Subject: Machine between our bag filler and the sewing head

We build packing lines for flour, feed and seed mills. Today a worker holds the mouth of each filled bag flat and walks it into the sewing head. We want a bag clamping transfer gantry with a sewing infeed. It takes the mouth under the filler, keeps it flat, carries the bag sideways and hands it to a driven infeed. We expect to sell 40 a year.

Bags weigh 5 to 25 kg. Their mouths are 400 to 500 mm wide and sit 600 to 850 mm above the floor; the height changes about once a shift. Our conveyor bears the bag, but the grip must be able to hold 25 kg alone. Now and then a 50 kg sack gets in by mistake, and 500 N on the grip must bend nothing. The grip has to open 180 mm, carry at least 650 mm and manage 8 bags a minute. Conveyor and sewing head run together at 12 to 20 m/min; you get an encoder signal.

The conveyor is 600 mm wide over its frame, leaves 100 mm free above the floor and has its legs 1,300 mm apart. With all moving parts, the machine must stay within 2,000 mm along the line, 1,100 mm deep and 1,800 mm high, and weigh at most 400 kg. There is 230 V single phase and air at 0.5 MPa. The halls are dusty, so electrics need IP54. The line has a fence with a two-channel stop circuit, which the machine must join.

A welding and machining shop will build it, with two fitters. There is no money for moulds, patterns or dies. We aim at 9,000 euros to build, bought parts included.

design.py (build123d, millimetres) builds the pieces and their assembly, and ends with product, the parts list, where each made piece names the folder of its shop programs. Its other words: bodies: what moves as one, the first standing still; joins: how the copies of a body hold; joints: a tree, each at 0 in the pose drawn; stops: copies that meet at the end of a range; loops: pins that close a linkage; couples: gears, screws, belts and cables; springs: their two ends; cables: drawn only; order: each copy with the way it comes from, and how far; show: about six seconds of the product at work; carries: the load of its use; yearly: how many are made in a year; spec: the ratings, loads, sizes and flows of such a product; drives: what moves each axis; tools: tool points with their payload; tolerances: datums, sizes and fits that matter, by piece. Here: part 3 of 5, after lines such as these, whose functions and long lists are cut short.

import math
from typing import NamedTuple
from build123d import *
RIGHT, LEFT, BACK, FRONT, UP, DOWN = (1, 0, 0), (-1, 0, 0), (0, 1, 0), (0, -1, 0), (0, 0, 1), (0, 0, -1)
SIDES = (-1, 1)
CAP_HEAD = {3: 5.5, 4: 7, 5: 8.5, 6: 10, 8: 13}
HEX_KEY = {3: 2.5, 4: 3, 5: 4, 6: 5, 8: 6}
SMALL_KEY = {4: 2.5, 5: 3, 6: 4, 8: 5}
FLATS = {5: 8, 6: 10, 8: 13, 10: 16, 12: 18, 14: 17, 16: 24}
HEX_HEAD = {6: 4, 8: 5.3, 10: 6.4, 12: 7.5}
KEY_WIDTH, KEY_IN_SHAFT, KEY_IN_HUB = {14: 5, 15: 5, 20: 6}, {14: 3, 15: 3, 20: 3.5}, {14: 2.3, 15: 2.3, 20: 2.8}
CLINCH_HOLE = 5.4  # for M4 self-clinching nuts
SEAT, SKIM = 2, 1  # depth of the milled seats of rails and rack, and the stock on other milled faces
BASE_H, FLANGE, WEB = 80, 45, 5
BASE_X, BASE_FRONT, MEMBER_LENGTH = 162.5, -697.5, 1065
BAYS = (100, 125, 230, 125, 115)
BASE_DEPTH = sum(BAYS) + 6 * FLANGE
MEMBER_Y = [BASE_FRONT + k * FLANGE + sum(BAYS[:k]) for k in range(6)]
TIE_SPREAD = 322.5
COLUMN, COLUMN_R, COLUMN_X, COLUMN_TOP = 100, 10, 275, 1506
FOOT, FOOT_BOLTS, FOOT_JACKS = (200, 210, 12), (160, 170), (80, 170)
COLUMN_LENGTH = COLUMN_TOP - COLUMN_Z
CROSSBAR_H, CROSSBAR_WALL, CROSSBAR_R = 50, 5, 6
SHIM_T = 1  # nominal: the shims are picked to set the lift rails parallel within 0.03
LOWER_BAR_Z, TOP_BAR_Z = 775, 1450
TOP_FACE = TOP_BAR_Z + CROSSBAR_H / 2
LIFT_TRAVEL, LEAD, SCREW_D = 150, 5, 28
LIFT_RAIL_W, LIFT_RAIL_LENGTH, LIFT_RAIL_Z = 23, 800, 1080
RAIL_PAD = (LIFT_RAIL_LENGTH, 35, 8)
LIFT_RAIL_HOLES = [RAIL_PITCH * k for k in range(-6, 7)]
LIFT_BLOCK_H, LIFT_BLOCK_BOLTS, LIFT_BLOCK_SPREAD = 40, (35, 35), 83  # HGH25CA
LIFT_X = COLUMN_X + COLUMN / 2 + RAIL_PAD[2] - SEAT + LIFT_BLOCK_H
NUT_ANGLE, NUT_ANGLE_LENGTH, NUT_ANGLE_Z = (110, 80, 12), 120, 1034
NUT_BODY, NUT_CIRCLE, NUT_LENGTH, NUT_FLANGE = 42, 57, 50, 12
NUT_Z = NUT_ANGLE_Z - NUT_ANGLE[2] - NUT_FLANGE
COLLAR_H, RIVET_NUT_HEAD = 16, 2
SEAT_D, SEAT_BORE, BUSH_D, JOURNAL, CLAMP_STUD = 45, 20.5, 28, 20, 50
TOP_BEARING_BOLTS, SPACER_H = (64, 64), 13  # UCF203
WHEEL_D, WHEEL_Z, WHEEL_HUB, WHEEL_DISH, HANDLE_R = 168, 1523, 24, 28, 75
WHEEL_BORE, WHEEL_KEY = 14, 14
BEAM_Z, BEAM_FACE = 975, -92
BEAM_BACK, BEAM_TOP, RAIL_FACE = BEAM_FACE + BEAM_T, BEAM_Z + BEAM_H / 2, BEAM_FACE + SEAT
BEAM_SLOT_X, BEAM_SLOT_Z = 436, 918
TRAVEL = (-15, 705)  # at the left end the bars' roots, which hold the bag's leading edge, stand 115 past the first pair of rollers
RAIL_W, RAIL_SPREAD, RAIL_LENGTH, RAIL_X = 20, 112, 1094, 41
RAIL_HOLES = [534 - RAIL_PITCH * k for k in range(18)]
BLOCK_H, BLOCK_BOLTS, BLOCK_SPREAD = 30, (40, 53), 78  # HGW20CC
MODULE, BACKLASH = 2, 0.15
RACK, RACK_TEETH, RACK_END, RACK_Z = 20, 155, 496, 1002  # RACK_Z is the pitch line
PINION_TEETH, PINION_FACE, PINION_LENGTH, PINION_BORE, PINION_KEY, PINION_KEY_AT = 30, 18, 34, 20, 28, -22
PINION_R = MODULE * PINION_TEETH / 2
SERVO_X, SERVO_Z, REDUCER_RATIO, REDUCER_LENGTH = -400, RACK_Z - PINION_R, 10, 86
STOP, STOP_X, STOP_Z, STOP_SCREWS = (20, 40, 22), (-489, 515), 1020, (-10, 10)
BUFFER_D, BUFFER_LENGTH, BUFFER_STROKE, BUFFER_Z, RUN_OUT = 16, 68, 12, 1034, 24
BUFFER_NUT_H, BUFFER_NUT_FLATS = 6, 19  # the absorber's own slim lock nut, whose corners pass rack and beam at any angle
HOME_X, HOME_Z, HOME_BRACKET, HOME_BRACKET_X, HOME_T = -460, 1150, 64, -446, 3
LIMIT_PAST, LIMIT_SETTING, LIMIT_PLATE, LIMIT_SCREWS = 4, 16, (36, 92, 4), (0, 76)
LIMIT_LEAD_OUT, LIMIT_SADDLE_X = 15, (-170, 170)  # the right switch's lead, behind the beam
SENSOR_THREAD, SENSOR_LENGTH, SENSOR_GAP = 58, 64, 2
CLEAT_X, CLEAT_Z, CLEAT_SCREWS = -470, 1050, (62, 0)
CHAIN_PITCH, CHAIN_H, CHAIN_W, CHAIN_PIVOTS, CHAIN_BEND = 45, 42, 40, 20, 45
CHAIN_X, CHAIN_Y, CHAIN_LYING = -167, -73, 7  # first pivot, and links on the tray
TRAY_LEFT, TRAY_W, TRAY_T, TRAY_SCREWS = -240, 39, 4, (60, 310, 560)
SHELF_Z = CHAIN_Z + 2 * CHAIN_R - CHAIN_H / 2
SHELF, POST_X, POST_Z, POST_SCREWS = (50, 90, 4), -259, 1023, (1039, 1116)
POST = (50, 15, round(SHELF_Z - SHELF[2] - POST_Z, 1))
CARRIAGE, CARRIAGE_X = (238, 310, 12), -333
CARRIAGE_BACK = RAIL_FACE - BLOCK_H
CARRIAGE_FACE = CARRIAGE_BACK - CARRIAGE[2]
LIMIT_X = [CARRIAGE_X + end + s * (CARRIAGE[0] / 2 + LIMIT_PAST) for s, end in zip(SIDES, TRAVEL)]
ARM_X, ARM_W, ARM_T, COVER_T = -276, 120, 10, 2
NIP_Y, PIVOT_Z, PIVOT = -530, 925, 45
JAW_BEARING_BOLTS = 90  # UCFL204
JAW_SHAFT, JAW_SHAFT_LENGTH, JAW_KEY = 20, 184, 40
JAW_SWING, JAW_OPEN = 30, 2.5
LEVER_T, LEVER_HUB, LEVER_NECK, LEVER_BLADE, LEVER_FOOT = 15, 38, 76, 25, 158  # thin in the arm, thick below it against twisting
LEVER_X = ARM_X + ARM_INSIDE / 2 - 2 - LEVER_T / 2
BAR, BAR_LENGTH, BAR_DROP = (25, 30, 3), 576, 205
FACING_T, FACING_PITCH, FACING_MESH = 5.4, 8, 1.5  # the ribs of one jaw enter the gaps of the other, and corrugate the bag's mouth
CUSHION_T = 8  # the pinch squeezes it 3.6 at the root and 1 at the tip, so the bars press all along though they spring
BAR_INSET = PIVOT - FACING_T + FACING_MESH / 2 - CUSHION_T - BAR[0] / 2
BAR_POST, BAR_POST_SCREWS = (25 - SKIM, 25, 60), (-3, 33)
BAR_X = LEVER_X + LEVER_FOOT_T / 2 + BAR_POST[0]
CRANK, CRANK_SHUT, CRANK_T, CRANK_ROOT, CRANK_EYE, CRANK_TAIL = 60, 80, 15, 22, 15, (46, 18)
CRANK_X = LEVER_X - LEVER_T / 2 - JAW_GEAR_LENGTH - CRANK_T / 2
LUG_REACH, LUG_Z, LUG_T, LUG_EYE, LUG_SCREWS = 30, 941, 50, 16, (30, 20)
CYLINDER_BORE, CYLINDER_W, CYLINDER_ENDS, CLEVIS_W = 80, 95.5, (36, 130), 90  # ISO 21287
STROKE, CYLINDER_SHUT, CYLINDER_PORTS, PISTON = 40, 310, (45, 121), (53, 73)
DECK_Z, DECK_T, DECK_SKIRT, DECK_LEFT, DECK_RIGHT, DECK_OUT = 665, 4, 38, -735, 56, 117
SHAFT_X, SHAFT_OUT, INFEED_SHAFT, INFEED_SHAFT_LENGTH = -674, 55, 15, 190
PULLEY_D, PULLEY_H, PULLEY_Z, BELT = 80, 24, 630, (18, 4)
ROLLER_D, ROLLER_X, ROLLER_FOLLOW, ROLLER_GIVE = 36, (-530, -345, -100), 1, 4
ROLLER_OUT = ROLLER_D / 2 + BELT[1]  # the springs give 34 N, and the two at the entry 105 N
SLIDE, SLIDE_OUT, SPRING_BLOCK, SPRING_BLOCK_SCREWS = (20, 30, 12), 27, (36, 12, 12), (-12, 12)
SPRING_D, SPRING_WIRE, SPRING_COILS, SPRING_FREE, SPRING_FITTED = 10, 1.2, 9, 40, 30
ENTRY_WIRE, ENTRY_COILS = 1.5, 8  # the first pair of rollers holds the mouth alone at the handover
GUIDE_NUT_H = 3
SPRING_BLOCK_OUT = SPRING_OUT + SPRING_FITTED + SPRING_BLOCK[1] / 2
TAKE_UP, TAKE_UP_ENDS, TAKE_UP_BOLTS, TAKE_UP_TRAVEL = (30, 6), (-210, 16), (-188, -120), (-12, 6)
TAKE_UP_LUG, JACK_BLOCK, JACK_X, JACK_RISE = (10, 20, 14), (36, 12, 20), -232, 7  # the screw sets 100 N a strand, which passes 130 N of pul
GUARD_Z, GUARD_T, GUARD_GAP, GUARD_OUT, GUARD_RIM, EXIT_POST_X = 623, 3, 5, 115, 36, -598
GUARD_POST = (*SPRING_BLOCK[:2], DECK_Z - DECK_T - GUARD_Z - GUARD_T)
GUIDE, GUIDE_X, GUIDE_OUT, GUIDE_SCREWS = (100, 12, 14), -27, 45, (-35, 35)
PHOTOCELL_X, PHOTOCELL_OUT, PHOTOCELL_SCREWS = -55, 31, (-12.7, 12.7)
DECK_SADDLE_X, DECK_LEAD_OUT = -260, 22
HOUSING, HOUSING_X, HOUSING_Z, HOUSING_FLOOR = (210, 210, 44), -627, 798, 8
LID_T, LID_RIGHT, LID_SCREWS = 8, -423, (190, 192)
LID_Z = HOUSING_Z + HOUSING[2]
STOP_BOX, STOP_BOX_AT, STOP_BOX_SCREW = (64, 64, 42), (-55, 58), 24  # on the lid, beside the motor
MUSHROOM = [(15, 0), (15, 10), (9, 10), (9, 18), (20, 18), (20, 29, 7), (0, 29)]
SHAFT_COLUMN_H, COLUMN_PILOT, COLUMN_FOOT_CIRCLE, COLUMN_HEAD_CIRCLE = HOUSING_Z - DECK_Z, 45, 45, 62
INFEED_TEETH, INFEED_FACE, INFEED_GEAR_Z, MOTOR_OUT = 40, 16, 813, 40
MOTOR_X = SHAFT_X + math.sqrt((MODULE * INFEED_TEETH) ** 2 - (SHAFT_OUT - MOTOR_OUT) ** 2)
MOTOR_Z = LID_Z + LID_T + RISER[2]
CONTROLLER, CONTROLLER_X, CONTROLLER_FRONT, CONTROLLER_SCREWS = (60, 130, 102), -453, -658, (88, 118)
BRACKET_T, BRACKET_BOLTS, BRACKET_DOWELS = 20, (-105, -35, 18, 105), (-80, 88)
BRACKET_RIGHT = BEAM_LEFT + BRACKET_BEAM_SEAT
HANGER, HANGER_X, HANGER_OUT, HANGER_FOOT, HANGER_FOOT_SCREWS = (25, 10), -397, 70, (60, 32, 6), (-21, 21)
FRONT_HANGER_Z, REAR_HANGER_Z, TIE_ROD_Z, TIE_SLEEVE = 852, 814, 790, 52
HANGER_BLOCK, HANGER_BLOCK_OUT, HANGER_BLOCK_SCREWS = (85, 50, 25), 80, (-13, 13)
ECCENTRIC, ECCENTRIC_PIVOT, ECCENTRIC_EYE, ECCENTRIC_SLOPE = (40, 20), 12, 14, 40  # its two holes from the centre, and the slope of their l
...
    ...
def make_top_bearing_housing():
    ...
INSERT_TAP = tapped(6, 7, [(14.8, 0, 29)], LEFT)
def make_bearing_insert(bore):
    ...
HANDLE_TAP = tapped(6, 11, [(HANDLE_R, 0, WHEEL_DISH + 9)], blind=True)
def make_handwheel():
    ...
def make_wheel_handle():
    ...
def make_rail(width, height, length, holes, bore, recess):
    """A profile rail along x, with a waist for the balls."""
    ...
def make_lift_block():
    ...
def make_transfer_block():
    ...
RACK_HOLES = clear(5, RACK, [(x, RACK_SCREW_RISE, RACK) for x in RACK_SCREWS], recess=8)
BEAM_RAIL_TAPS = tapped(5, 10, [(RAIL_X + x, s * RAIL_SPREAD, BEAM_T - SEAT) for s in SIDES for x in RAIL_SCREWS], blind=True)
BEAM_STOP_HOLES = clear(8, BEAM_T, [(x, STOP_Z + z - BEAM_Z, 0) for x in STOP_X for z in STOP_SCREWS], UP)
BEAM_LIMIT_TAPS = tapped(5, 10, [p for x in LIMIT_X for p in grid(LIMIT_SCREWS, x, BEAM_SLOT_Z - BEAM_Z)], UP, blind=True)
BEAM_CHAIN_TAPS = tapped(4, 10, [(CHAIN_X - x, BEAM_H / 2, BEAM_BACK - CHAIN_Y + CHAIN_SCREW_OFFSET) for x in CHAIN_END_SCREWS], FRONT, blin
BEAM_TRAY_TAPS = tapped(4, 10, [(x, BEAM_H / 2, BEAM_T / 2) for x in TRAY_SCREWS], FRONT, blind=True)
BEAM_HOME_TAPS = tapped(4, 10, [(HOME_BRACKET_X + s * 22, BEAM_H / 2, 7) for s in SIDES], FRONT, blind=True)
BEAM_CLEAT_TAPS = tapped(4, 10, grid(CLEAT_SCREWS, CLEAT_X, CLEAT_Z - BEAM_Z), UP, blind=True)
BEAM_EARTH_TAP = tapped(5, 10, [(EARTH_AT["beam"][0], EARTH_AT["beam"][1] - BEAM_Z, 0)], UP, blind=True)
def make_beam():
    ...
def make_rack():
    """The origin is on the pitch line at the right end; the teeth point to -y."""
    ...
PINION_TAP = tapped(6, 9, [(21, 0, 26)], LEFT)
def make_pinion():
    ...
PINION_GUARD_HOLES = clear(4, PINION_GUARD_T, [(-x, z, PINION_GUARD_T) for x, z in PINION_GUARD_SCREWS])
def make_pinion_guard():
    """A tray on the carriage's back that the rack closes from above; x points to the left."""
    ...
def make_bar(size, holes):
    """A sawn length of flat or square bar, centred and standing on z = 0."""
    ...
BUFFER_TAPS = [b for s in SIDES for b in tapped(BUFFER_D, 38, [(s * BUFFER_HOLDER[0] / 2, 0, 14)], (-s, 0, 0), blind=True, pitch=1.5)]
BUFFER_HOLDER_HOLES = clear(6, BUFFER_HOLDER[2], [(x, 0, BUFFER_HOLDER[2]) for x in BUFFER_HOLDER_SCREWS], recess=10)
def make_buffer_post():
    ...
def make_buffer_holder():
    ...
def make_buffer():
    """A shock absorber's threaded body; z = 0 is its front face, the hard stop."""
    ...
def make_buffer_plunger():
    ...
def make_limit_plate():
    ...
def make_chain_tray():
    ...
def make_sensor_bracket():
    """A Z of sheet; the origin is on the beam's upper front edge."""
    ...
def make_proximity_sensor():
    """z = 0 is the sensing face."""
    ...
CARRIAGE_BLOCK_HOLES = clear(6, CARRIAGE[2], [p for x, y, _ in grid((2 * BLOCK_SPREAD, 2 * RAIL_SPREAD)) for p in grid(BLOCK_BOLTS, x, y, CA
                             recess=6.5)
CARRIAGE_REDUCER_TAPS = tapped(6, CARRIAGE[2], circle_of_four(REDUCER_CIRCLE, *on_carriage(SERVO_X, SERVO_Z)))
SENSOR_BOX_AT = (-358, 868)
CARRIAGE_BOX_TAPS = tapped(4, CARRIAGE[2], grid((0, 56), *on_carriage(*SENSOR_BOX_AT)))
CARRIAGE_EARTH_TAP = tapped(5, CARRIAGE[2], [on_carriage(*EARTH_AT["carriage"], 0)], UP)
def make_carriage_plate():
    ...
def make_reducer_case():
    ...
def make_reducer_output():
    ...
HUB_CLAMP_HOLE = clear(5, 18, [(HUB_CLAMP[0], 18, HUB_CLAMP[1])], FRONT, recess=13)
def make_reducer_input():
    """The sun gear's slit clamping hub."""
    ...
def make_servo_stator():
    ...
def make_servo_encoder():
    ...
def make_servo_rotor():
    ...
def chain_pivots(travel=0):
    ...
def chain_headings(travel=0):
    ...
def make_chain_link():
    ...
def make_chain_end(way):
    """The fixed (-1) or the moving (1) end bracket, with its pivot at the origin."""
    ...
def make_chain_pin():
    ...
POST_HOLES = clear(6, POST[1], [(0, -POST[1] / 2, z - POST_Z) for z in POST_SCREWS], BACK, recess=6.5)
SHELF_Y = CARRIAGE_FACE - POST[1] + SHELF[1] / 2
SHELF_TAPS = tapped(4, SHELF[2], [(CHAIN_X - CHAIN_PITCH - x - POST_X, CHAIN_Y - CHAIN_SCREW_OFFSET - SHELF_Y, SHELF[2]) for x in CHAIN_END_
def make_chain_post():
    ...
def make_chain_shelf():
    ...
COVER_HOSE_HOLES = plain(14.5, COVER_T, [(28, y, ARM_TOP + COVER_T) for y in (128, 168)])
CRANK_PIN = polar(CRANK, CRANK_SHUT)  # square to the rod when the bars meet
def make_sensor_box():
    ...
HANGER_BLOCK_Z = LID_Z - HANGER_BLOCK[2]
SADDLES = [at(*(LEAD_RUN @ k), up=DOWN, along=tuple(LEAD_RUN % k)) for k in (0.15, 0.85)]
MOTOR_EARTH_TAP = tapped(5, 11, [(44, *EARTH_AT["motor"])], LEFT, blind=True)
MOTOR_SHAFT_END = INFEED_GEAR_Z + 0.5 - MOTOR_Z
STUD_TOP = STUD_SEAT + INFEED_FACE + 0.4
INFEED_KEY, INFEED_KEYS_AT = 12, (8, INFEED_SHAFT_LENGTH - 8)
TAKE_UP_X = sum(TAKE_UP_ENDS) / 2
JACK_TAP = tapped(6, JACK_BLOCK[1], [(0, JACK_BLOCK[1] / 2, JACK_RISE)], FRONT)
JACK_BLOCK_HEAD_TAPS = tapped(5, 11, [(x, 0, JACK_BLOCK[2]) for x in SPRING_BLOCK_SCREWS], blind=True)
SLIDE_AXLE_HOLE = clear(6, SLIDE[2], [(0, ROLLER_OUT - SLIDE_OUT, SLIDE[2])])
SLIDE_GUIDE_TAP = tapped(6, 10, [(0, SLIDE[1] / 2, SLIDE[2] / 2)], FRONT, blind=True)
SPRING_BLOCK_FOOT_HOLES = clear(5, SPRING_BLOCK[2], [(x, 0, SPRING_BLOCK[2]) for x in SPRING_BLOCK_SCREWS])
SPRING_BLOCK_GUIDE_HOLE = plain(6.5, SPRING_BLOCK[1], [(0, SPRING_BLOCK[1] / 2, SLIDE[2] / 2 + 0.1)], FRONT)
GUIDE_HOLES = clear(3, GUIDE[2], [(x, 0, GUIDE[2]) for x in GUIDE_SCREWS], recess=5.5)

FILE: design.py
def make_jack_block():
    return make_bar(JACK_BLOCK, JACK_TAP + JACK_BLOCK_HEAD_TAPS)


def make_roller_slide():
    return make_bar(SLIDE, SLIDE_AXLE_HOLE + SLIDE_GUIDE_TAP)


def make_spring_block():
    return make_bar(SPRING_BLOCK, SPRING_BLOCK_FOOT_HOLES + SPRING_BLOCK_GUIDE_HOLE)


def make_roller_spring():
    return make_turned(ring(SPRING_D - 2 * SPRING_WIRE, SPRING_D, SPRING_FITTED))


def make_entry_spring():
    return make_turned(ring(SPRING_D - 2 * ENTRY_WIRE, SPRING_D, SPRING_FITTED))


def make_entry_guide():
    return make_bar(GUIDE, GUIDE_HOLES)


def make_photocell():
    with BuildPart() as piece:
        block((32, 18, 11), y=5, r=1.5)
        drill(plain(3.2, 11, [(x, 0, 11) for x in PHOTOCELL_SCREWS]))
    return piece.part


HANGER_Z = DECK_Z + HANGER_FOOT[2]
HANGER_FOOT_HOLES = clear(6, HANGER_FOOT[2], [(x, 0, HANGER_FOOT[2]) for x in HANGER_FOOT_SCREWS])


def hanger_size(eye):
    return HANGER[1], HANGER[0], eye + 12 - HANGER_Z


def hanger_holes(eye):
    return plain(7.5, HANGER[1], [(HANGER[1] / 2, 0, eye - HANGER_Z)], LEFT) + clear(5, HANGER[0], [(0, HANGER[0] / 2, TIE_ROD_Z - HANGER_Z)], FRONT)


def make_front_hanger():
    return make_bar(hanger_size(FRONT_HANGER_Z), hanger_holes(FRONT_HANGER_Z))


def make_rear_hanger():
    return make_bar(hanger_size(REAR_HANGER_Z), hanger_holes(REAR_HANGER_Z))


def make_hanger_foot():
    with BuildPart() as piece:
        block(HANGER_FOOT, r=3)
        drill(HANGER_FOOT_HOLES)
    return piece.part


ECCENTRIC_THROW = polar(ECCENTRIC_PIVOT + ECCENTRIC_EYE, ECCENTRIC_SLOPE)
HANGER_BLOCK_TAPS = (tapped(6, 18, [(-HANGER_BLOCK[0] / 2, y, 10) for y in HANGER_BLOCK_SCREWS], RIGHT, blind=True)
                     + tapped(6, 15, [(HANGER_BLOCK[0] / 2, HANGER_BLOCK_OUT - HANGER_OUT - ECCENTRIC_THROW[0],
                                       FRONT_HANGER_Z - ECCENTRIC_THROW[1] - HANGER_BLOCK_Z)], LEFT, blind=True))
ECCENTRIC_PROFILE = ring(0, *ECCENTRIC, 1)
ECCENTRIC_SCREW_HOLE = clear(6, ECCENTRIC[1], [(-ECCENTRIC_PIVOT, 0, ECCENTRIC[1])], recess=7)
ECCENTRIC_TAP = tapped(6, ECCENTRIC[1], [(ECCENTRIC_EYE, 0, ECCENTRIC[1])])
STANDOFF_PROFILE = ring(0, 25, STANDOFF_LENGTH, 0.5)
STANDOFF_TAPS = tapped(6, 18, [(0, 0, 0)], UP, blind=True) + tapped(6, 15, [(0, 0, STANDOFF_LENGTH)], blind=True)
TIE_SLEEVE_PROFILE = ring(0, 14, TIE_SLEEVE, 0.5)
TIE_SLEEVE_TAPS = tapped(5, 15, [(0, 0, 0)], UP, blind=True) + tapped(5, 15, [(0, 0, TIE_SLEEVE)], blind=True)


def make_hanger_block():
    return make_bar(HANGER_BLOCK, HANGER_BLOCK_TAPS)


def make_hanger_eccentric():
    """Swung on its screw, which stands clear of the front hanger, it raises or lowers that hanger's eye."""
    return make_turned(ECCENTRIC_PROFILE, ECCENTRIC_SCREW_HOLE + ECCENTRIC_TAP)


def make_hanger_standoff():
    return make_turned(STANDOFF_PROFILE, STANDOFF_TAPS)


def make_tie_sleeve():
    """With its two screws it holds the decks together against the rollers' springs."""
    return make_turned(TIE_SLEEVE_PROFILE, TIE_SLEEVE_TAPS)


# ---------------------------------------------------------------- Cabinet

def wall_holes(centre, size=(0, 0), d=CLINCH_HOLE):
    return plain(d, CABINET_T, [(-CABINET[0] / 2, y, z) for y, z, _ in grid(size, *centre)], RIGHT)


SOCKETS_AT = (INLET_AT, LINE_SOCKET_AT, SAFETY_SOCKET_AT)
CABINET_BOLT_HOLES = plain(9, CABINET_T, [(s * COLUMN_X, CABINET_T, z - CABINET_Z) for s in SIDES for z in CABINET_BOLTS], FRONT)
CABINET_LIP_HOLES = plain(CLINCH_HOLE, CABINET_T, [(x, CABINET[1], z) for x, z in CABINET_COVER_SCREWS], FRONT)
CABINET_FITTING_HOLES = (wall_holes(SCREEN_AT, SCREEN_SCREWS) + wall_holes(SWITCH_AT, SWITCH_SCREWS) + wall_holes(GLANDS_AT, GLAND_SCREWS)
                         + wall_holes(REGULATOR_AT, REGULATOR_SCREWS) + [b for centre in SOCKETS_AT for b in wall_holes(centre, INLET_SCREWS)])
CABINET_VALVE_HOLES = wall_holes(VALVE_AT, VALVE_SCREWS) + wall_holes(DUMP_VALVE_AT, VALVE_SCREWS)
CABINET_NUT_HOLES = CABINET_LIP_HOLES + CABINET_FITTING_HOLES + CABINET_VALVE_HOLES
CABINET_EARTH_HOLE = wall_holes(EARTH_AT["shell"], d=5)
CABINET_HOLES = (CABINET_BOLT_HOLES + CABINET_NUT_HOLES + CABINET_EARTH_HOLE + plain(7.1, CABINET_T, [(x, 0, z) for x, z, _ in grid(PANEL_STUDS)], BACK)
                 + plain(7, CABINET_T, [(EARTH_AT["column"][0], 0, EARTH_AT["column"][1] - CABINET_Z)], BACK)
                 + wall_holes(STOP_BUTTON_AT, d=22.5) + wall_holes(RESET_AT, d=22.5) + wall_holes(SWITCH_AT, d=45)
                 + [b for centre in SOCKETS_AT for b in wall_holes(centre, d=24.5)])
COVER_EARTH_HOLE = plain(5, CABINET_T, [(EARTH_AT["cover"][0], CABINET_T, EARTH_AT["cover"][1])], FRONT)
CABINET_END_HOLES = plain(CLINCH_HOLE, CABINET_T, [(x, CABINET[1] / 2, CABINET_END_SCREW_DROP) for x in CABINET_END_SCREWS], FRONT)
COVER_END_SCREWS = [(x, s * (CABINET[2] / 2 + CABINET_T - CABINET_END_SCREW_DROP)) for s in SIDES for x in CABINET_END_SCREWS]
CABINET_COVER_HOLES = plain(5.5, CABINET_T, [(x, CABINET_T, z) for x, z in CABINET_COVER_SCREWS + COVER_END_SCREWS], FRONT)


def make_cabinet_shell():
    half, depth = CABINET[0] / 2, CABINET[1]
    with BuildPart() as piece:
        extrude(folded([(CABINET_LIP - half, depth), (-half, depth), (-half, 0), (half, 0), (half, depth), (half - CABINET_LIP, depth)], CABINET_T),
                CABINET[2] / 2, both=True)
        with BuildSketch(Plane.YZ.offset(-half)):
            with Locations(SCREEN_AT):
                RectangleRounded(119, 93, 1)
            with Locations(GLANDS_AT):
                RectangleRounded(*GLAND_OPENING, 3)
        extrude(amount=CABINET_T, mode=Mode.SUBTRACT)
        drill(CABINET_HOLES)
    return piece.part


def make_cabinet_end():
    """Its lip joins the shell's two to a frame for the gasket."""
    x, y, t = CABINET[0] / 2, CABINET[1] / 2, CABINET_T
    lip = x - CABINET_LIP - 0.2
    half = [(x - t, -y), (x, t - y), (x, y - t), (x - t, y), (lip + t, y), (lip + t, y - 2 * t)]
    with BuildPart() as piece:
        extrude(outline(half + [(-u, v) for u, v in half[::-1]]), t)
        rim((lip, y - 2 * t), (-lip, y - 2 * t), CABINET_LIP, t)
        drill(CABINET_END_HOLES)
    return piece.part


def make_cabinet_gasket():
    width, height = CABINET[0], CABINET[2] + 2 * CABINET_T
    with BuildPart() as piece:
        block((width - 4 * CABINET_T, height - 4 * CABINET_T, GASKET_T))
        block((width - 2 * CABINET_LIP, height - 2 * CABINET_LIP, GASKET_T), mode=Mode.SUBTRACT)
        drill(clear(4, GASKET_T, [(x, y, GASKET_T) for x, y in CABINET_COVER_SCREWS + COVER_END_SCREWS]))
    return piece.part


def make_cabinet_cover():
    half = CABINET[0] / 2 + CABINET_T + 1
    with BuildPart() as piece:
        extrude(folded([(half, -14), (half, CABINET_T), (-half, CABINET_T), (-half, -14)], CABINET_T), CABINET[2] / 2 + CABINET_T, both=True)
        drill(CABINET_COVER_HOLES + COVER_EARTH_HOLE)
    return piece.part


PANEL_STUD_HOLES = plain(6, PANEL[2], grid(PANEL_STUDS, z=PANEL[2]))
PANEL_RAIL_HOLES = plain(CLINCH_HOLE, PANEL[2], [p for centre in DIN_AT for p in grid((DIN_LENGTH - 20, 0), *centre, PANEL[2])])
PANEL_DRIVE_HOLES = plain(CLINCH_HOLE, PANEL[2], grid(DRIVE_SCREWS, *DRIVE_AT, PANEL[2]))
PANEL_EARTH_HOLE = plain(5, PANEL[2], [(*EARTH_AT["panel"], 0)], UP)
PANEL_HOLES = PANEL_STUD_HOLES + PANEL_RAIL_HOLES + PANEL_DRIVE_HOLES + PANEL_EARTH_HOLE + plain(4.2, PANEL[2], grid(BOARD_SCREWS, *BOARD_AT, PANEL[2]))


def make_mounting_panel():
    with BuildPart() as piece:
        block(PANEL, r=5)
        drill(PANEL_HOLES)
    return piece.part


def make_earth_lug():
    with BuildPart() as piece:
        boss(10, 0.8)
        block((12, 5, 0.8), 9)
        boss(5, 8, 8, 0, 2.6, RIGHT)
        boss(5.3, 0.8, mode=Mode.SUBTRACT)
    return piece.part


BOARD_HOLES = plain(3.2, BOARD[2], grid(BOARD_SCREWS, z=BOARD[2]))


def make_relay_board():
    with BuildPart() as piece:
        block(BOARD)
        drill(BOARD_HOLES)
    return piece.part


def make_din_rail():
    """EN 60715 top hat, 35 x 7.5."""
    half = [(13.5, 0), (13.5, 6.5), (17.5, 6.5), (17.5, 7.5), (12.5, 7.5), (12.5, 1)]
    with BuildPart() as piece:
        extrude(Plane.YZ * outline(half + [(-y, z) for y, z in half[::-1]]), DIN_LENGTH / 2, both=True)
        drill(clear(4, 1, grid((DIN_LENGTH - 20, 0), z=1)))
    return piece.part


def make_din_device(width, height, depth):
    """A housing that snaps on the top-hat rail, with a row of terminals on each shoulder."""
    half = [(17.55, 7.5), (17.55, 6.45), (16.9, 6.45), (17.9, 4.5), (19, 4.5), (19, 7.5), (height / 2, 7.5), (height / 2, depth - 16),
            (height / 2 - 14, depth - 16), (height / 2 - 14, depth)]
    with BuildPart() as piece:
        extrude(Plane.YZ * outline(half + [(-y, z) for y, z in half[::-1]]), width / 2, both=True)
        with Locations((0, 0, depth - 16)), GridLocations(9, height - 14, int(width // 10), 2):
            Box(5, 6, 8, mode=Mode.SUBTRACT)
    return piece.part


def make_servo_drive():
    with BuildPart() as piece:
        block((45, 190, 4))
        block((45, 160, 140), r=2)
        for y in DRIVE_SOCKETS:
            block((16, 26, 12), 0, y, 140)
        drill(clear(4, 4, grid(DRIVE_SCREWS, z=4)))
    return piece.part


def wall_flange(size, screws):
    """The 4 mm flange of a fitting on the cabinet's wall; z points out of the cabinet."""
    block((*size, 4), r=4)
    drill(clear(4, 4, grid(screws, z=4)))


def make_touch_screen():
    with BuildPart() as piece:
        wall_flange((142, 116), SCREEN_SCREWS)
        block((118, 92, 30), z=-30, r=2)
        block((96, 56, 1), z=3, mode=Mode.SUBTRACT)
    return piece.part


def make_stop_button():
    return make_turned([(0, -45), (10, -45), (10, -14), (11, -14), (11, 0), *MUSHROOM])


def make_reset_button():
    return make_turned([(0, -45), (10, -45), (10, -14), (11, -14), (11, 0), (15, 0), (15, 11), (12, 11), (12, 10), (0, 10)])


def make_main_switch():
    with BuildPart() as piece:
        wall_flange((64, 64), SWITCH_SCREWS)
        boss(43, 45, z=-45)
        boss(50, 14)
        block((12, 48, 20), z=14, r=4)
    return piece.part


def make_wall_socket():
    with BuildPart() as piece:
        wall_flange((48, 34), INLET_SCREWS)
        boss(24, 44, z=-24)
        boss(19, 14, z=6, mode=Mode.SUBTRACT)
    return piece.part


GLAND_WAYS = {name: GLAND_PITCH * (6.5 - k) for k, name in enumerate(("valve", "dump", "limit", "right limit", "stop", "beam earth", "photocell", "motor earth",
                                                                      "carriage earth", "infeed", "home", "sensors", "encoder", "motor"))}


def make_gland_plate():
    with BuildPart() as piece:
        wall_flange((30, GLAND_SCREWS[1] + 14), GLAND_SCREWS)
        block((GLAND_OPENING[0] - 1, GLAND_OPENING[1] - 1, 10), z=-10, r=3)
        for name, y in GLAND_WAYS.items():
            boss(CABLE[name] + 6, 12, 0, y)
            boss(CABLE[name] + 0.2, 22, 0, y, -10, mode=Mode.SUBTRACT)
    return piece.part


def make_valve(outlets):
    """Each outlet has its silencer at the side."""
    with BuildPart() as piece:
        block((35, 70, 22), r=2)
        block((28, 45, 22), 0, 57, r=2)
        for y in outlets:
            boss(14, 16, 0, y, 22)
            boss(12, 14, -17.5, 2 * y, 11, LEFT)
        boss(14, 14, 0, -35, 11, FRONT)
        drill(clear(4, 22, grid(VALVE_SCREWS, z=22)))
    return piece.part


def make_valve_plug():
    with BuildPart() as piece:
        block((21, 28, 20), r=2)
        boss(12, 8, z=20)
    return piece.part


def make_filter_regulator():
    with BuildPart() as piece:
        wall_flange((68, 30), REGULATOR_SCREWS)
        block((40, 40, 44), r=4)
        boss(30, 38, 0, 20, 24, BACK)
        boss(34, 75, 0, -20, 24, FRONT)
        boss(38, 18, z=44)
        for way in (LEFT, RIGHT):
            boss(14, 14, 20 * way[0], 12, 30, way)
    return piece.part


CLEAT_WAYS = {"stop": (-17, 29), "photocell": (-6, 29), "sensors": (6, 29), "carriage earth": (17, 29), "infeed": (-17, 18), "motor earth": (-6, 18),
              "encoder": (6, 18), "motor": (17, 18), "home": (-6, 7), "shut": (6, 7), "open": (17, 7)}


def make_cable_cleat():
    with BuildPart() as piece:
        block((72, 14, 4), r=2)
        block((48, 14, 35))
        drill([Bore((x, 7, z), FRONT, CABLE[name] + 0.2, 14) for name, (x, z) in CLEAT_WAYS.items()] + clear(4, 4, grid(CLEAT_SCREWS, z=4)))
    return piece.part


# ---------------------------------------------------------------- Standard parts

def shank(m, length):
    return [(0, -length), (m / 2 - 0.1 * m, -length), (m / 2, 0.1 * m - length)]


def make_cap_screw(m, length):
    r = CAP_HEAD[m] / 2
    with BuildPart() as piece:
        turn([*shank(m, length), (m / 2, 0), (r, 0), (r, 0.9 * m), (r - 0.1 * m, m), (0, m)])
        hexagon(HEX_KEY[m], m, 0.45 * m, Mode.SUBTRACT)
    return piece.part


def make_button_screw(m, length):
    r, h = {4: 3.8, 5: 4.75, 6: 5.25}[m], 0.55 * m
    with BuildPart() as piece:
        turn([*shank(m, length), (m / 2, 0), (r, 0), (r, 0.2 * h), (0.8 * r, 0.65 * h), (0.42 * m, h), (0, h)])
        hexagon(SMALL_KEY[m], h, 0.35 * h, Mode.SUBTRACT)
    return piece.part


def make_countersunk_screw(m, length):
    with BuildPart() as piece:
        turn([*shank(m, length), (m / 2, -0.62 * m), (1.12 * m, 0), (0, 0)])
        hexagon(SMALL_KEY[m], m, -0.45 * m, Mode.SUBTRACT)
    return piece.part


def make_set_screw(m, length):
    with BuildPart() as piece:
        turn([*shank(m, length), (m / 2, 0), (0, 0)])
        hexagon(m / 2, m, -0.39 * length, Mode.SUBTRACT)
    return piece.part


def hex_body(flats, height):
    turn([(0, 0), (flats / 2, 0), (0.6 * flats, 0.06 * flats), (0.6 * flats, height - 0.06 * flats), (flats / 2, height), (0, height)])
    hexagon(flats + 0.02, height, mode=Mode.INTERSECT)


def make_hex_bolt(m, length):
    with BuildPart() as piece:
        hex_body(FLATS[m], HEX_HEAD[m])
        turn([*shank(m, length), (m / 2, 0), (0, 0)])
    return piece.part


def make_nut(m, height, flats=0):
    with BuildPart() as piece:
        hex_body(flats or FLATS[m], height)
        boss(m, height, mode=Mode.SUBTRACT)
    return piece.part


def make_ring(bore, d, length):
    return make_turned(ring(bore, d, length))


def make_dowel(d, length):
    """Ground to m6, for H7 holes."""
    return make_turned(ring(0, d + 0.01, length, 0.1 * d))


def make_clinch_nut():
    return make_turned([(2, -0.9), (CLINCH_HOLE / 2, -0.9), (CLINCH_HOLE / 2, 0), (3.95, 0), (3.95, 2), (2, 2)])


def make_rivet_nut():
    return make_turned([(5, -18), (6.5, -18), (6.5, 0), (9.5, 0), (9.5, RIVET_NUT_HEAD), (5.2, RIVET_NUT_HEAD), (5.2, -7), (5, -7)])


def make_slotted_nut(m, d, height):
    with BuildPart() as piece:
        turn(ring(m, d, height, 0.5))
        with PolarLocations(d / 2, 4):
            Box(4, 4, 2 * height, mode=Mode.SUBTRACT)
    return piece.part


def make_clip(groove, d):
    with BuildPart() as piece:
        turn(ring(groove, d, 1))
        block((d, 0.8 * groove if groove < 10 else 3, 1), x=d / 2, mode=Mode.SUBTRACT)
    return piece.part


def make_key(shaft, length):
    with BuildPart() as piece:
        with BuildSketch():
            SlotOverall(length, KEY_WIDTH[shaft])
        extrude(amount=KEY_WIDTH[shaft])
    return piece.part


# ---------------------------------------------------------------- Where the copies stand

def each(places, local):
    return [place * local for place in places]


def lifted(places, rise):
    return each(places, Pos(0, 0, rise))


def all_seats(places, bores, above=0):
    return [seat for place in places for seat in seats(place, bores, above)]


def meshed(driver, x, y):
    """The place of an infeed gear at (x, y) whose teeth fit the driver's."""
    toward = math.degrees(math.atan2(y - driver.position.Y, x - driver.position.X))
    return Location((x, y, INFEED_GEAR_Z), 2 * toward + 180 - driver.orientation.Z - 180 / INFEED_TEETH)


def on_wall(centre):
    return at(-CABINET[0] / 2, COLUMN / 2 + centre[0], CABINET_Z + centre[1], LEFT, FRONT)


def on_deck(x, side, out, z=DECK_Z):
    return at(x, NIP_Y + side * out, z, along=(side, 0, 0))


base_sides = [at(BASE_X + s * MEMBER_LENGTH / 2, BASE_FRONT + BASE_DEPTH / 2, BASE_H / 2, (s, 0, 0)) for s in SIDES]
members = [at(BASE_X, y + FLANGE, BASE_H / 2, FRONT) for y in MEMBER_Y[:2]] + [at(BASE_X, y, BASE_H / 2, BACK) for y in MEMBER_Y[2:]]
TIES = [(0, 0), (2, 0), (1, -1), (1, 1), (3, -1), (3, 0), (3, 1)]  # bay, place along it
ties = [at(BASE_X + k * TIE_SPREAD + FLANGE / 2, MEMBER_Y[bay + 1] - BAYS[bay] / 2, BASE_H / 2, LEFT) for bay, k in TIES]
feet = [at(s * COLUMN_X, 0, BASE_H) for s in SIDES]
columns = lifted(feet, FOOT[2])

gussets = [c * Rot(0, 0, 90 * k) * at(COLUMN / 2, up=FRONT) for c in columns for k in range(4)]
foot_bolts = all_seats(feet, FOOT_HOLES)
caps = lifted(columns, COLUMN_LENGTH)
lower_bar, top_bar = at(z=LOWER_BAR_Z), at(z=TOP_BAR_Z)
shims = [at(s * (COLUMN_X - COLUMN / 2), 0, z, (-s, 0, 0)) for z in (LOWER_BAR_Z, TOP_BAR_Z) for s in SIDES]
end_plates = lifted(shims, SHIM_T)
rail_pads = [at(s * (COLUMN_X + COLUMN / 2), 0, LIFT_RAIL_Z, (s, 0, 0), UP) for s in SIDES]
lift_rails = lifted(rail_pads, RAIL_PAD[2] - SEAT)
lift_blocks = [rail * Pos(BEAM_Z - LIFT_RAIL_Z + s * LIFT_BLOCK_SPREAD) for rail in lift_rails for s in SIDES]
lift_angles = [at(s * LIFT_X, BEAM_BACK, BEAM_Z, (s, 0, 0), (0, 0, -s)) for s in SIDES]
nut_bracket, lift_nut = at(0, BEAM_BACK, NUT_ANGLE_Z, DOWN, LEFT), at(z=NUT_Z)
collars = [at(z=z, along=FRONT) for z in (NUT_Z - LIFT_TRAVEL - COLLAR_H, NUT_Z + NUT_LENGTH + LIFT_TRAVEL)]
top_bearing, wheel = at(z=TOP_FACE + SPACER_H), at(z=WHEEL_Z, along=FRONT)
rivet_nuts, clamp_knob = seats(top_bar, RIVET_NUT_HOLES), at(0, JOURNAL / 2, TOP_BAR_Z, BACK)

beam = at(0, BEAM_BACK, BEAM_Z, FRONT)
rails = [at(RAIL_X, RAIL_FACE, BEAM_Z + s * RAIL_SPREAD, FRONT) for s in SIDES]
blocks = [rail * Pos(CARRIAGE_X - RAIL_X + s * BLOCK_SPREAD) for rail in rails for s in SIDES]
rack = at(RACK_END, RAIL_FACE, RACK_Z, FRONT)
stop_blocks = [at(x, BEAM_FACE, STOP_Z, FRONT, (-s, 0, 0)) for s, x in zip(SIDES, STOP_X)]
tray, cleat = at(0, BEAM_FACE, BEAM_TOP), at(CLEAT_X, BEAM_BACK, CLEAT_Z, BACK)
HOME_FACE = BEAM_Z + CARRIAGE[1] / 2 + SENSOR_GAP
limit_plates = [at(x, BEAM_BACK, BEAM_SLOT_Z, BACK) for x in LIMIT_X]
sensors = [at(HOME_X, CARRIAGE_BACK - CARRIAGE[2] / 2, HOME_FACE)] + [at(x, CARRIAGE_BACK + SENSOR_GAP, BEAM_SLOT_Z, BACK) for x in LIMIT_X]
sensor_nuts = [sensors[0] * Pos(0, 0, z - HOME_FACE) for z in (HOME_Z, HOME_Z - HOME_T - 6)] + lifted(limit_plates, LIMIT_PLATE[2])
pivots = [at(x, CHAIN_Y, z, FRONT) for x, z in chain_pivots()]
links = [pivot * Rot(0, 0, heading) for pivot, heading in zip(pivots, chain_headings())]
moving_end = pivots[-1] * Rot(0, 0, 180)

carriage = at(CARRIAGE_X, CARRIAGE_BACK, BEAM_Z, FRONT)
post, shelf = at(POST_X, CARRIAGE_FACE - POST[1] / 2, POST_Z), at(POST_X, SHELF_Y, SHELF_Z - SHELF[2])
sensor_box = at(SENSOR_BOX_AT[0], CARRIAGE_FACE, SENSOR_BOX_AT[1], FRONT)
buffer_holder = at(CARRIAGE_X, CARRIAGE_BACK, BUFFER_Z, BACK)
buffer_nuts = seats(buffer_holder, BUFFER_TAPS)
buffers = [at(x - end - s * (STOP[0] / 2 + RUN_OUT + BUFFER_STROKE), nut.position.Y, BUFFER_Z, (s, 0, 0))
           for s, x, end, nut in zip(SIDES, STOP_X, TRAVEL, buffer_nuts)]
reducer, pinion_guard = at(SERVO_X, CARRIAGE_FACE, SERVO_Z, FRONT), at(SERVO_X, CARRIAGE_BACK, SERVO_Z, BACK, LEFT)
servo = reducer * Location((0, 0, REDUCER_LENGTH), -90)
pinion_shaft = reducer * Rot(0, 0, 90 - math.degrees((RACK_END - MODULE * math.pi / 2 - SERVO_X) / PINION_R))
pinion = pinion_shaft * Pos(0, 0, CARRIAGE_FACE - RAIL_FACE + 3)
arm = at(ARM_X, NIP_Y, PIVOT_Z)
arm_faces = [arm * at(s * ARM_W / 2, up=(s, 0, 0), along=(0, s, 0)) for s in SIDES]
jaws = [at(0, NIP_Y + s * PIVOT, PIVOT_Z) * Rot(s * JAW_OPEN, 0, 0) for s in SIDES]
jaw_bearings = [arm * at(s * ARM_W / 2, t * PIVOT, up=(s, 0, 0), along=UP) * Rot(0, 0, 90) for t in SIDES for s in SIDES]
jaw_bearing_ears = [b * Pos(0, s * JAW_BEARING_BOLTS / 2, 11) for b in jaw_bearings for s in SIDES]
jaw_inserts = each(jaw_bearings, Rot(0, 0, -90))
jaw_shafts = each(jaws, at(ARM_X - JAW_SHAFT_LENGTH / 2, up=RIGHT))
jaw_gears = each(jaws, at(LEVER_X - LEVER_T / 2, up=LEFT))
levers = [jaw * at(LEVER_X, up=(s, 0, 0), along=(0, s, 0)) for s, jaw in zip(SIDES, jaws)]
bars = [jaw * Pos(BAR_X, -s * BAR_INSET, -BAR_DROP) for s, jaw in zip(SIDES, jaws)]
bar_posts = each(bars, Pos(-BAR_POST[0] / 2, 0, -BAR[1] / 2))
cushions = [bar * at(FACING_PITCH * (2 + s) / 4, -s * BAR[0] / 2, 0, (0, 0, -s)) for s, bar in zip(SIDES, bars)]
facings = each(cushions, Pos(0, CUSHION_T))
crank = jaws[1] * at(CRANK_X - CRANK_T / 2, up=RIGHT)
crank_pin = crank * Pos(*CRANK_PIN, CRANK_T / 2)
lug = at(CRANK_X, CARRIAGE_FACE - LUG_REACH, LUG_Z, RIGHT)
span = crank_pin.position - lug.position
barrel = at(*lug.position, up=(0, span.Y, span.Z))
rod, clevis = barrel * Pos(0, 0, span.length - CYLINDER_SHUT), barrel * Pos(0, 0, span.length)
port_elbows = [barrel * at(0, -CYLINDER_W / 2, z, FRONT, (0.5, 0, 1)) for z in CYLINDER_PORTS]
flow_controls = seats(arm, COVER_HOSE_HOLES)
reeds = [barrel * Pos(x, -CYLINDER_W / 2 - 2.5, z) for x, z in ((-18, 56), (-30, 87))]
opening_stop = at(CRANK_X, NIP_Y, PIVOT_Z - CRANK_TAIL[1] / 2, DOWN)

bracket = at(BRACKET_RIGHT - BRACKET_T, BEAM_FACE, BEAM_Z, RIGHT)
housing, lid = at(HOUSING_X, NIP_Y, HOUSING_Z), at(HOUSING_X, NIP_Y, LID_Z)
motor = at(MOTOR_X, NIP_Y - MOTOR_OUT, MOTOR_Z)
controller = at(CONTROLLER_X, CONTROLLER_FRONT, LID_Z + LID_T)
controller_panel = controller * at(z=CONTROLLER[2] / 2, up=FRONT)
stop_box = lid * Pos(*STOP_BOX_AT, LID_T)
motor_gear = at(MOTOR_X, NIP_Y - MOTOR_OUT, INFEED_GEAR_Z)
idler_gear = meshed(motor_gear, MOTOR_X, NIP_Y + MOTOR_OUT)
shaft_gears = [meshed(driver, SHAFT_X, NIP_Y + s * SHAFT_OUT) for s, driver in zip(SIDES, (motor_gear, idler_gear))]
gear_stud = at(MOTOR_X, NIP_Y + MOTOR_OUT, HOUSING_Z)
drive_pulleys = lifted(shaft_gears, PULLEY_Z - INFEED_GEAR_Z)
infeed_shafts = lifted(drive_pulleys, 8.5)
shaft_columns = [on_deck(SHAFT_X, s, SHAFT_OUT) for s in SIDES]
shaft_bearings = [c * Pos(0, 0, z) for c in shaft_columns for z in (0, SHAFT_COLUMN_H - 7)]
infeed_keys = [shaft * key_place(INFEED_SHAFT, z) for shaft in infeed_shafts
               for z in INFEED_KEYS_AT] + [motor * key_place(INFEED_SHAFT, MOTOR_SHAFT_END + INFEED_KEYS_AT[0])]
end_washers = ([p for pulley, gear in zip(drive_pulleys, shaft_gears) for p in (pulley * at(z=8, up=DOWN), gear * Pos(0, 0, INFEED_FACE))]
               + [motor_gear * at(up=DOWN), gear_stud * at(up=DOWN), gear_stud * Pos(0, 0, STUD_TOP)])
idlers = [on_deck(0, s, SHAFT_OUT, PULLEY_Z) for s in SIDES]
idler_bearings = [idler * Pos(0, 0, z) for idler in idlers for z in (4, 16)]
take_ups = [at(TAKE_UP_X, NIP_Y + s * SHAFT_OUT, DECK_Z - DECK_T - TAKE_UP[1]) for s in SIDES]
jack_blocks = [at(JACK_X, NIP_Y + s * SHAFT_OUT, DECK_Z - DECK_T - JACK_BLOCK[2], along=BACK) for s in SIDES]
ROLLERS = [(x, s) for s in SIDES for x in ROLLER_X]
rollers = [on_deck(x, s, ROLLER_OUT, PULLEY_Z) for x, s in ROLLERS]
slides = [on_deck(x, s, SLIDE_OUT, DECK_Z + 0.1) for x, s in ROLLERS]
springs = all_seats(slides, SLIDE_GUIDE_TAP, GUIDE_NUT_H)
spring_blocks = [on_deck(x, s, SPRING_BLOCK_OUT) for x, s in ROLLERS]
guard_posts = lifted(spring_blocks + [on_deck(EXIT_POST_X, s, SPRING_BLOCK_OUT) for s in SIDES], -DECK_T - GUARD_POST[2])
saddles = ([bracket * saddle for saddle in SADDLES] + [on_deck(DECK_SADDLE_X, -1, DECK_LEAD_OUT)]
           + [at(x, BEAM_BACK, BEAM_SLOT_Z, BACK) for x in LIMIT_SADDLE_X])
guide, photocell = on_deck(GUIDE_X, -1, GUIDE_OUT), at(PHOTOCELL_X, NIP_Y - PHOTOCELL_OUT, DECK_Z)
hanger_feet = [on_deck(HANGER_X, s, HANGER_OUT) for s in SIDES]
hanger_eyes = [at(HANGER_X + HANGER[1] / 2, NIP_Y + s * HANGER_OUT, z, RIGHT) for s, z in zip(SIDES, (FRONT_HANGER_Z, REAR_HANGER_Z))]
eccentric = at(BRACKET_RIGHT + HANGER_BLOCK[0], NIP_Y - HANGER_OUT, FRONT_HANGER_Z, RIGHT) * Rot(0, 0, ECCENTRIC_SLOPE) * Pos(-ECCENTRIC_EYE)
tie_screws = [at(HANGER_X, NIP_Y + s * (HANGER_OUT + HANGER[0] / 2), TIE_ROD_Z, (0, s, 0)) for s in SIDES]

cabinet = at(0, COLUMN / 2, CABINET_Z)
cabinet_ends = [cabinet * at(0, CABINET[1] / 2, s * (CABINET[2] / 2 + CABINET_T), (0, 0, -s), (-s, 0, 0)) for s in SIDES]
panel = cabinet * at(0, PANEL_RISE, 0, BACK, LEFT)
din_rails = [panel * Pos(*centre, PANEL[2]) for centre in DIN_AT]
drive, board, cabinet_cover = panel * Pos(*DRIVE_AT, PANEL[2]), panel * Pos(*BOARD_AT, 10), cabinet * Pos(0, CABINET[1] + GASKET_GAP)
earth_studs = seats(panel, PANEL_EARTH_HOLE) + seats(cabinet, CABINET_EARTH_HOLE) + seats(cabinet_cover, COVER_EARTH_HOLE)
earth_taps = seats(columns[0], COLUMN_EARTH_TAP, CABINET_T) + seats(beam, BEAM_EARTH_TAP) + seats(carriage, CARRIAGE_EARTH_TAP)
earth_lugs = ([stud * at(z=-CABINET_T, up=DOWN, along=way) for stud, way in zip(earth_studs, (LEFT, RIGHT, RIGHT))]
              + [at(*tap.position, up=BACK, along=way) for tap, way in zip(earth_taps, (UP, DOWN, UP))] + seats(motor, MOTOR_EARTH_TAP))
earths = dict(zip(EARTH_AT, earth_lugs))
DEVICES = {"supply": (0, 70, (40, 90, 100)), "plc": (0, -35, (130, 90, 80)), "safety": (0, -135, (45, 100, 110)),
           "breaker": (1, 165, (36, 82, 74)), "contactor": (1, 122, (45, 78, 86)), "second contactor": (1, 75, (45, 78, 86)), "earths": (1, 15, (70, 50, 46)),
           "terminals": (1, -100, (150, 50, 46))}  # rail, place along it, size
devices = {name: din_rails[k] * Pos(x) for name, (k, x, _) in DEVICES.items()}
glands, valve, dump_valve, regulator = on_wall(GLANDS_AT), on_wall(VALVE_AT), on_wall(DUMP_VALVE_AT), on_wall(REGULATOR_AT)
valve_plugs = each([valve, dump_valve], Pos(0, 62, 22))


def copies(piece, places):
    return [place * piece for place in places]


if __name__ == "__main__":
    assembly = Compound(children=[
        *copies(make_base_side(), base_sides),  # Base side
        *copies(make_base_member(), members[:3] + members[5:]),  # Base member
        *copies(make_foot_member(), members[3:5]),  # Foot member
        ties[0] * make_short_tie(),  # Short tie
        ties[1] * make_long_tie(),  # Long tie
        *copies(make_base_tie(), ties[2:]),  # Base tie
        *copies(make_foot_plate(), feet),  # Foot plate
        columns[0] * make_left_column(),  # Left column
        columns[1] * make_right_column(),  # Right column
        *copies(make_gusset(), gussets),  # Gusset
        *copies(make_rail_pad(), rail_pads),  # Rail pad
        *copies(make_set_screw(8, 16), all_seats(feet, FOOT_JACK_TAPS, 16 - FOOT[2])),  # Levelling screw
        *copies(make_ring(13, 24, 2.5), foot_bolts),  # Foot washer
        *copies(make_hex_bolt(12, 35), lifted(foot_bolts, 2.5)),  # Foot bolt
        *copies(make_nut(12, 10), each(foot_bolts, at(z=-FOOT[2] - WEB, up=DOWN))),  # Foot nut
        *copies(make_column_cap(), caps),  # Column cap
        *copies(make_button_screw(6, 10), all_seats(caps, CAP_HOLES)),  # Column cap screw
        lower_bar * make_lower_crossbar(),  # Lower crossbar
        top_bar * make_top_crossbar(),  # Top crossbar
        *copies(make_crossbar_plate(), end_plates),  # Crossbar plate
        *copies(make_crossbar_shim(), shims),  # Crossbar shim
        *copies(make_ring(6.4, 12, 1.6), all_seats(end_plates, END_PLATE_HOLES)),  # Crossbar washer
        *copies(make_hex_bolt(6, 20), all_seats(end_plates, END_PLATE_HOLES, 1.6)),  # Crossbar bolt
        lower_bar * Pos(0, 0, -CROSSBAR_H / 2) * make_foot_bush(),  # Foot bush
        top_bar * Pos(0, 0, -CROSSBAR_H / 2) * make_thrust_seat(),  # Thrust seat
        at(z=TOP_FACE - 10) * make_ring(21, 35, 7),  # Thrust bearing housing ring
        at(z=TOP_FACE - 3) * make_ring(20.02, 34.6, 3),  # Thrust bearing shaft ring
        *copies(make_slotted_nut(20, 32, 6), [at(z=TOP_FACE + z) for z in (0, 6)]),  # Screw locknut
        clamp_knob * make_clamp_knob(),  # Clamp knob
        *copies(make_rivet_nut(), rivet_nuts),  # Rivet nut
        *copies(make_bearing_spacer(), lifted(rivet_nuts, RIVET_NUT_HEAD)),  # Bearing spacer
        top_bearing * make_top_bearing_housing(),  # Top bearing housing
        top_bearing * make_bearing_insert(17),  # Top bearing insert
        seats(top_bearing, INSERT_TAP, -0.31)[0] * make_set_screw(6, 6),  # Top bearing set screw
        *copies(make_ring(10.5, 20, 2), lifted(rivet_nuts, SPACER_H + 12)),  # Top bearing washer
        *copies(make_hex_bolt(10, 45), lifted(rivet_nuts, SPACER_H + 14)),  # Top bearing bolt
        at(z=TOP_FACE, along=FRONT) * make_lift_screw(),  # Lift screw
        *copies(make_stop_collar(), collars),  # Stop collar
        *copies(make_set_screw(6, 8), all_seats(collars, COLLAR_TAP, -0.5)),  # Collar set screw
        wheel * make_handwheel(),  # Handwheel
        wheel * key_place(WHEEL_BORE, WHEEL_HUB / 2) * make_key(WHEEL_BORE, WHEEL_KEY),  # Handwheel key
        wheel * Pos(0, 0, WHEEL_HUB) * make_ring(10.5, 20, 2),  # Handwheel washer
        wheel * Pos(0, 0, WHEEL_HUB + 2) * make_nut(10, 8.4),  # Handwheel nut
        seats(wheel, HANDLE_TAP)[0] * make_wheel_handle(),  # Handwheel handle
        *copies(make_rail(LIFT_RAIL_W, 22, LIFT_RAIL_LENGTH, LIFT_RAIL_HOLES, 7, (11, 9)), lift_rails),  # Lift rail
        *copies(make_cap_screw(6, 25), [rail * Pos(x, 0, 13) for rail in lift_rails for x in LIFT_RAIL_HOLES[::2]]),  # Lift rail screw
        *copies(make_lift_block(), lift_blocks),  # Lift block
        *copies(make_lift_angle(), lift_angles),  # Lift angle
        *copies(make_cap_screw(6, 16), all_seats(lift_angles, LIFT_ANGLE_BLOCK_HOLES)),  # Lift block screw
        lift_nut * make_lift_nut(),  # Lift nut
        nut_bracket * make_nut_bracket(),  # Nut bracket
        *copies(make_cap_screw(6, 20), seats(lift_nut, LIFT_NUT_TAPS, NUT_ANGLE[2])),  # Nut flange screw
        beam * make_beam(),  # Beam
        *copies(make_cap_screw(8, 20), all_seats(lift_angles, LIFT_ANGLE_BEAM_HOLES) + seats(nut_bracket, NUT_BRACKET_BEAM_HOLES)),  # Beam bolt
        *copies(make_rail(RAIL_W, 17.5, RAIL_LENGTH, RAIL_HOLES, 6, (9.5, 8.5)), rails),  # Transfer rail
        *copies(make_cap_screw(5, 16), seats(beam, BEAM_RAIL_TAPS, 9)),  # Transfer rail screw
        rack * make_rack(),  # Rack
        *copies(make_cap_screw(5, 20), seats(rack, RACK_HOLES)),  # Rack screw
        *copies(make_buffer_post(), stop_blocks),  # Buffer post
        *copies(make_cap_screw(8, 30), seats(beam, BEAM_STOP_HOLES)),  # Buffer post screw
        buffer_holder * make_buffer_holder(),  # Buffer holder
        *copies(make_cap_screw(6, 25), seats(buffer_holder, BUFFER_HOLDER_HOLES)),  # Buffer holder screw
        *copies(make_buffer(), buffers),  # Buffer
        *copies(make_buffer_plunger(), buffers),  # Buffer plunger
        *copies(make_nut(BUFFER_D, BUFFER_NUT_H, BUFFER_NUT_FLATS), buffer_nuts),  # Buffer nut
        *copies(make_limit_plate(), limit_plates),  # Limit plate
        *copies(make_cap_screw(5, 12), seats(beam, BEAM_LIMIT_TAPS, LIMIT_PLATE[2])),  # Limit plate screw
        at(HOME_BRACKET_X, BEAM_FACE, BEAM_TOP) * make_sensor_bracket(),  # Sensor bracket
        *copies(make_cap_screw(4, 10), seats(beam, BEAM_HOME_TAPS, HOME_T)),  # Sensor bracket screw
        *copies(make_proximity_sensor(), sensors),  # Proximity sensor
        *copies(make_nut(12, 6), sensor_nuts),  # Sensor nut
        cleat * make_cable_cleat(),  # Cable clamp
        *copies(make_cap_screw(4, 10), seats(beam, BEAM_CLEAT_TAPS, 4)),  # Cable clamp screw
        tray * make_chain_tray(),  # Chain tray
        *copies(make_countersunk_screw(4, 12), seats(beam, BEAM_TRAY_TAPS, TRAY_T)),  # Tray screw
        pivots[0] * make_chain_end(-1),  # Chain fixed end
        *copies(make_chain_link(), links),  # Chain link
        moving_end * make_chain_end(1),  # Chain moving end
        *copies(make_chain_pin(), [p * at(z=s * (CHAIN_W / 2 - 7), up=(0, 0, s)) for p in pivots for s in SIDES]),  # Chain pin
        *copies(make_cap_screw(4, 16), seats(beam, BEAM_CHAIN_TAPS, TRAY_T + 4)),  # Fixed end screw
        *copies(make_cap_screw(4, 10), seats(shelf, SHELF_TAPS, 4)),  # Moving end screw
        *copies(make_transfer_block(), blocks),  # Transfer block
        carriage * make_carriage_plate(),  # Carriage plate
        *copies(make_cap_screw(6, 16), seats(carriage, CARRIAGE_BLOCK_HOLES)),  # Carriage screw
        post * make_chain_post(),  # Chain post
        shelf * make_chain_shelf(),  # Chain shelf
        *copies(make_cap_screw(6, 20), seats(post, POST_HOLES)),  # Chain post screw
        sensor_box * make_sensor_box(),  # Sensor box
        *copies(make_cap_screw(4, 25), seats(carriage, CARRIAGE_BOX_TAPS, 14)),  # Sensor box screw
        reducer * make_reducer_case(),  # Reducer case
        pinion_shaft * make_reducer_output(),  # Reducer output
        reducer * make_reducer_input(),  # Reducer input
        seats(reducer, HUB_CLAMP_HOLE)[0] * make_cap_screw(5, 12),  # Hub clamp screw
        *copies(make_cap_screw(6, 20), seats(carriage, CARRIAGE_REDUCER_TAPS, 10)),  # Reducer screw
        pinion * make_pinion(),  # Pinion
        pinion_shaft * key_place(PINION_BORE, PINION_KEY_AT) * make_key(PINION_BORE, PINION_KEY),  # Pinion key
        seats(pinion, PINION_TAP, -0.5)[0] * make_set_screw(6, 8),  # Pinion set screw
        pinion_guard * make_pinion_guard(),  # Pinion guard
        *copies(make_button_screw(4, 8), seats(pinion_guard, PINION_GUARD_HOLES)),  # Pinion guard screw
        servo * make_servo_stator(),  # Servo stator
        servo * make_servo_rotor(),  # Servo rotor
        servo * Pos(0, 0, 86) * make_servo_encoder(),  # Servo encoder
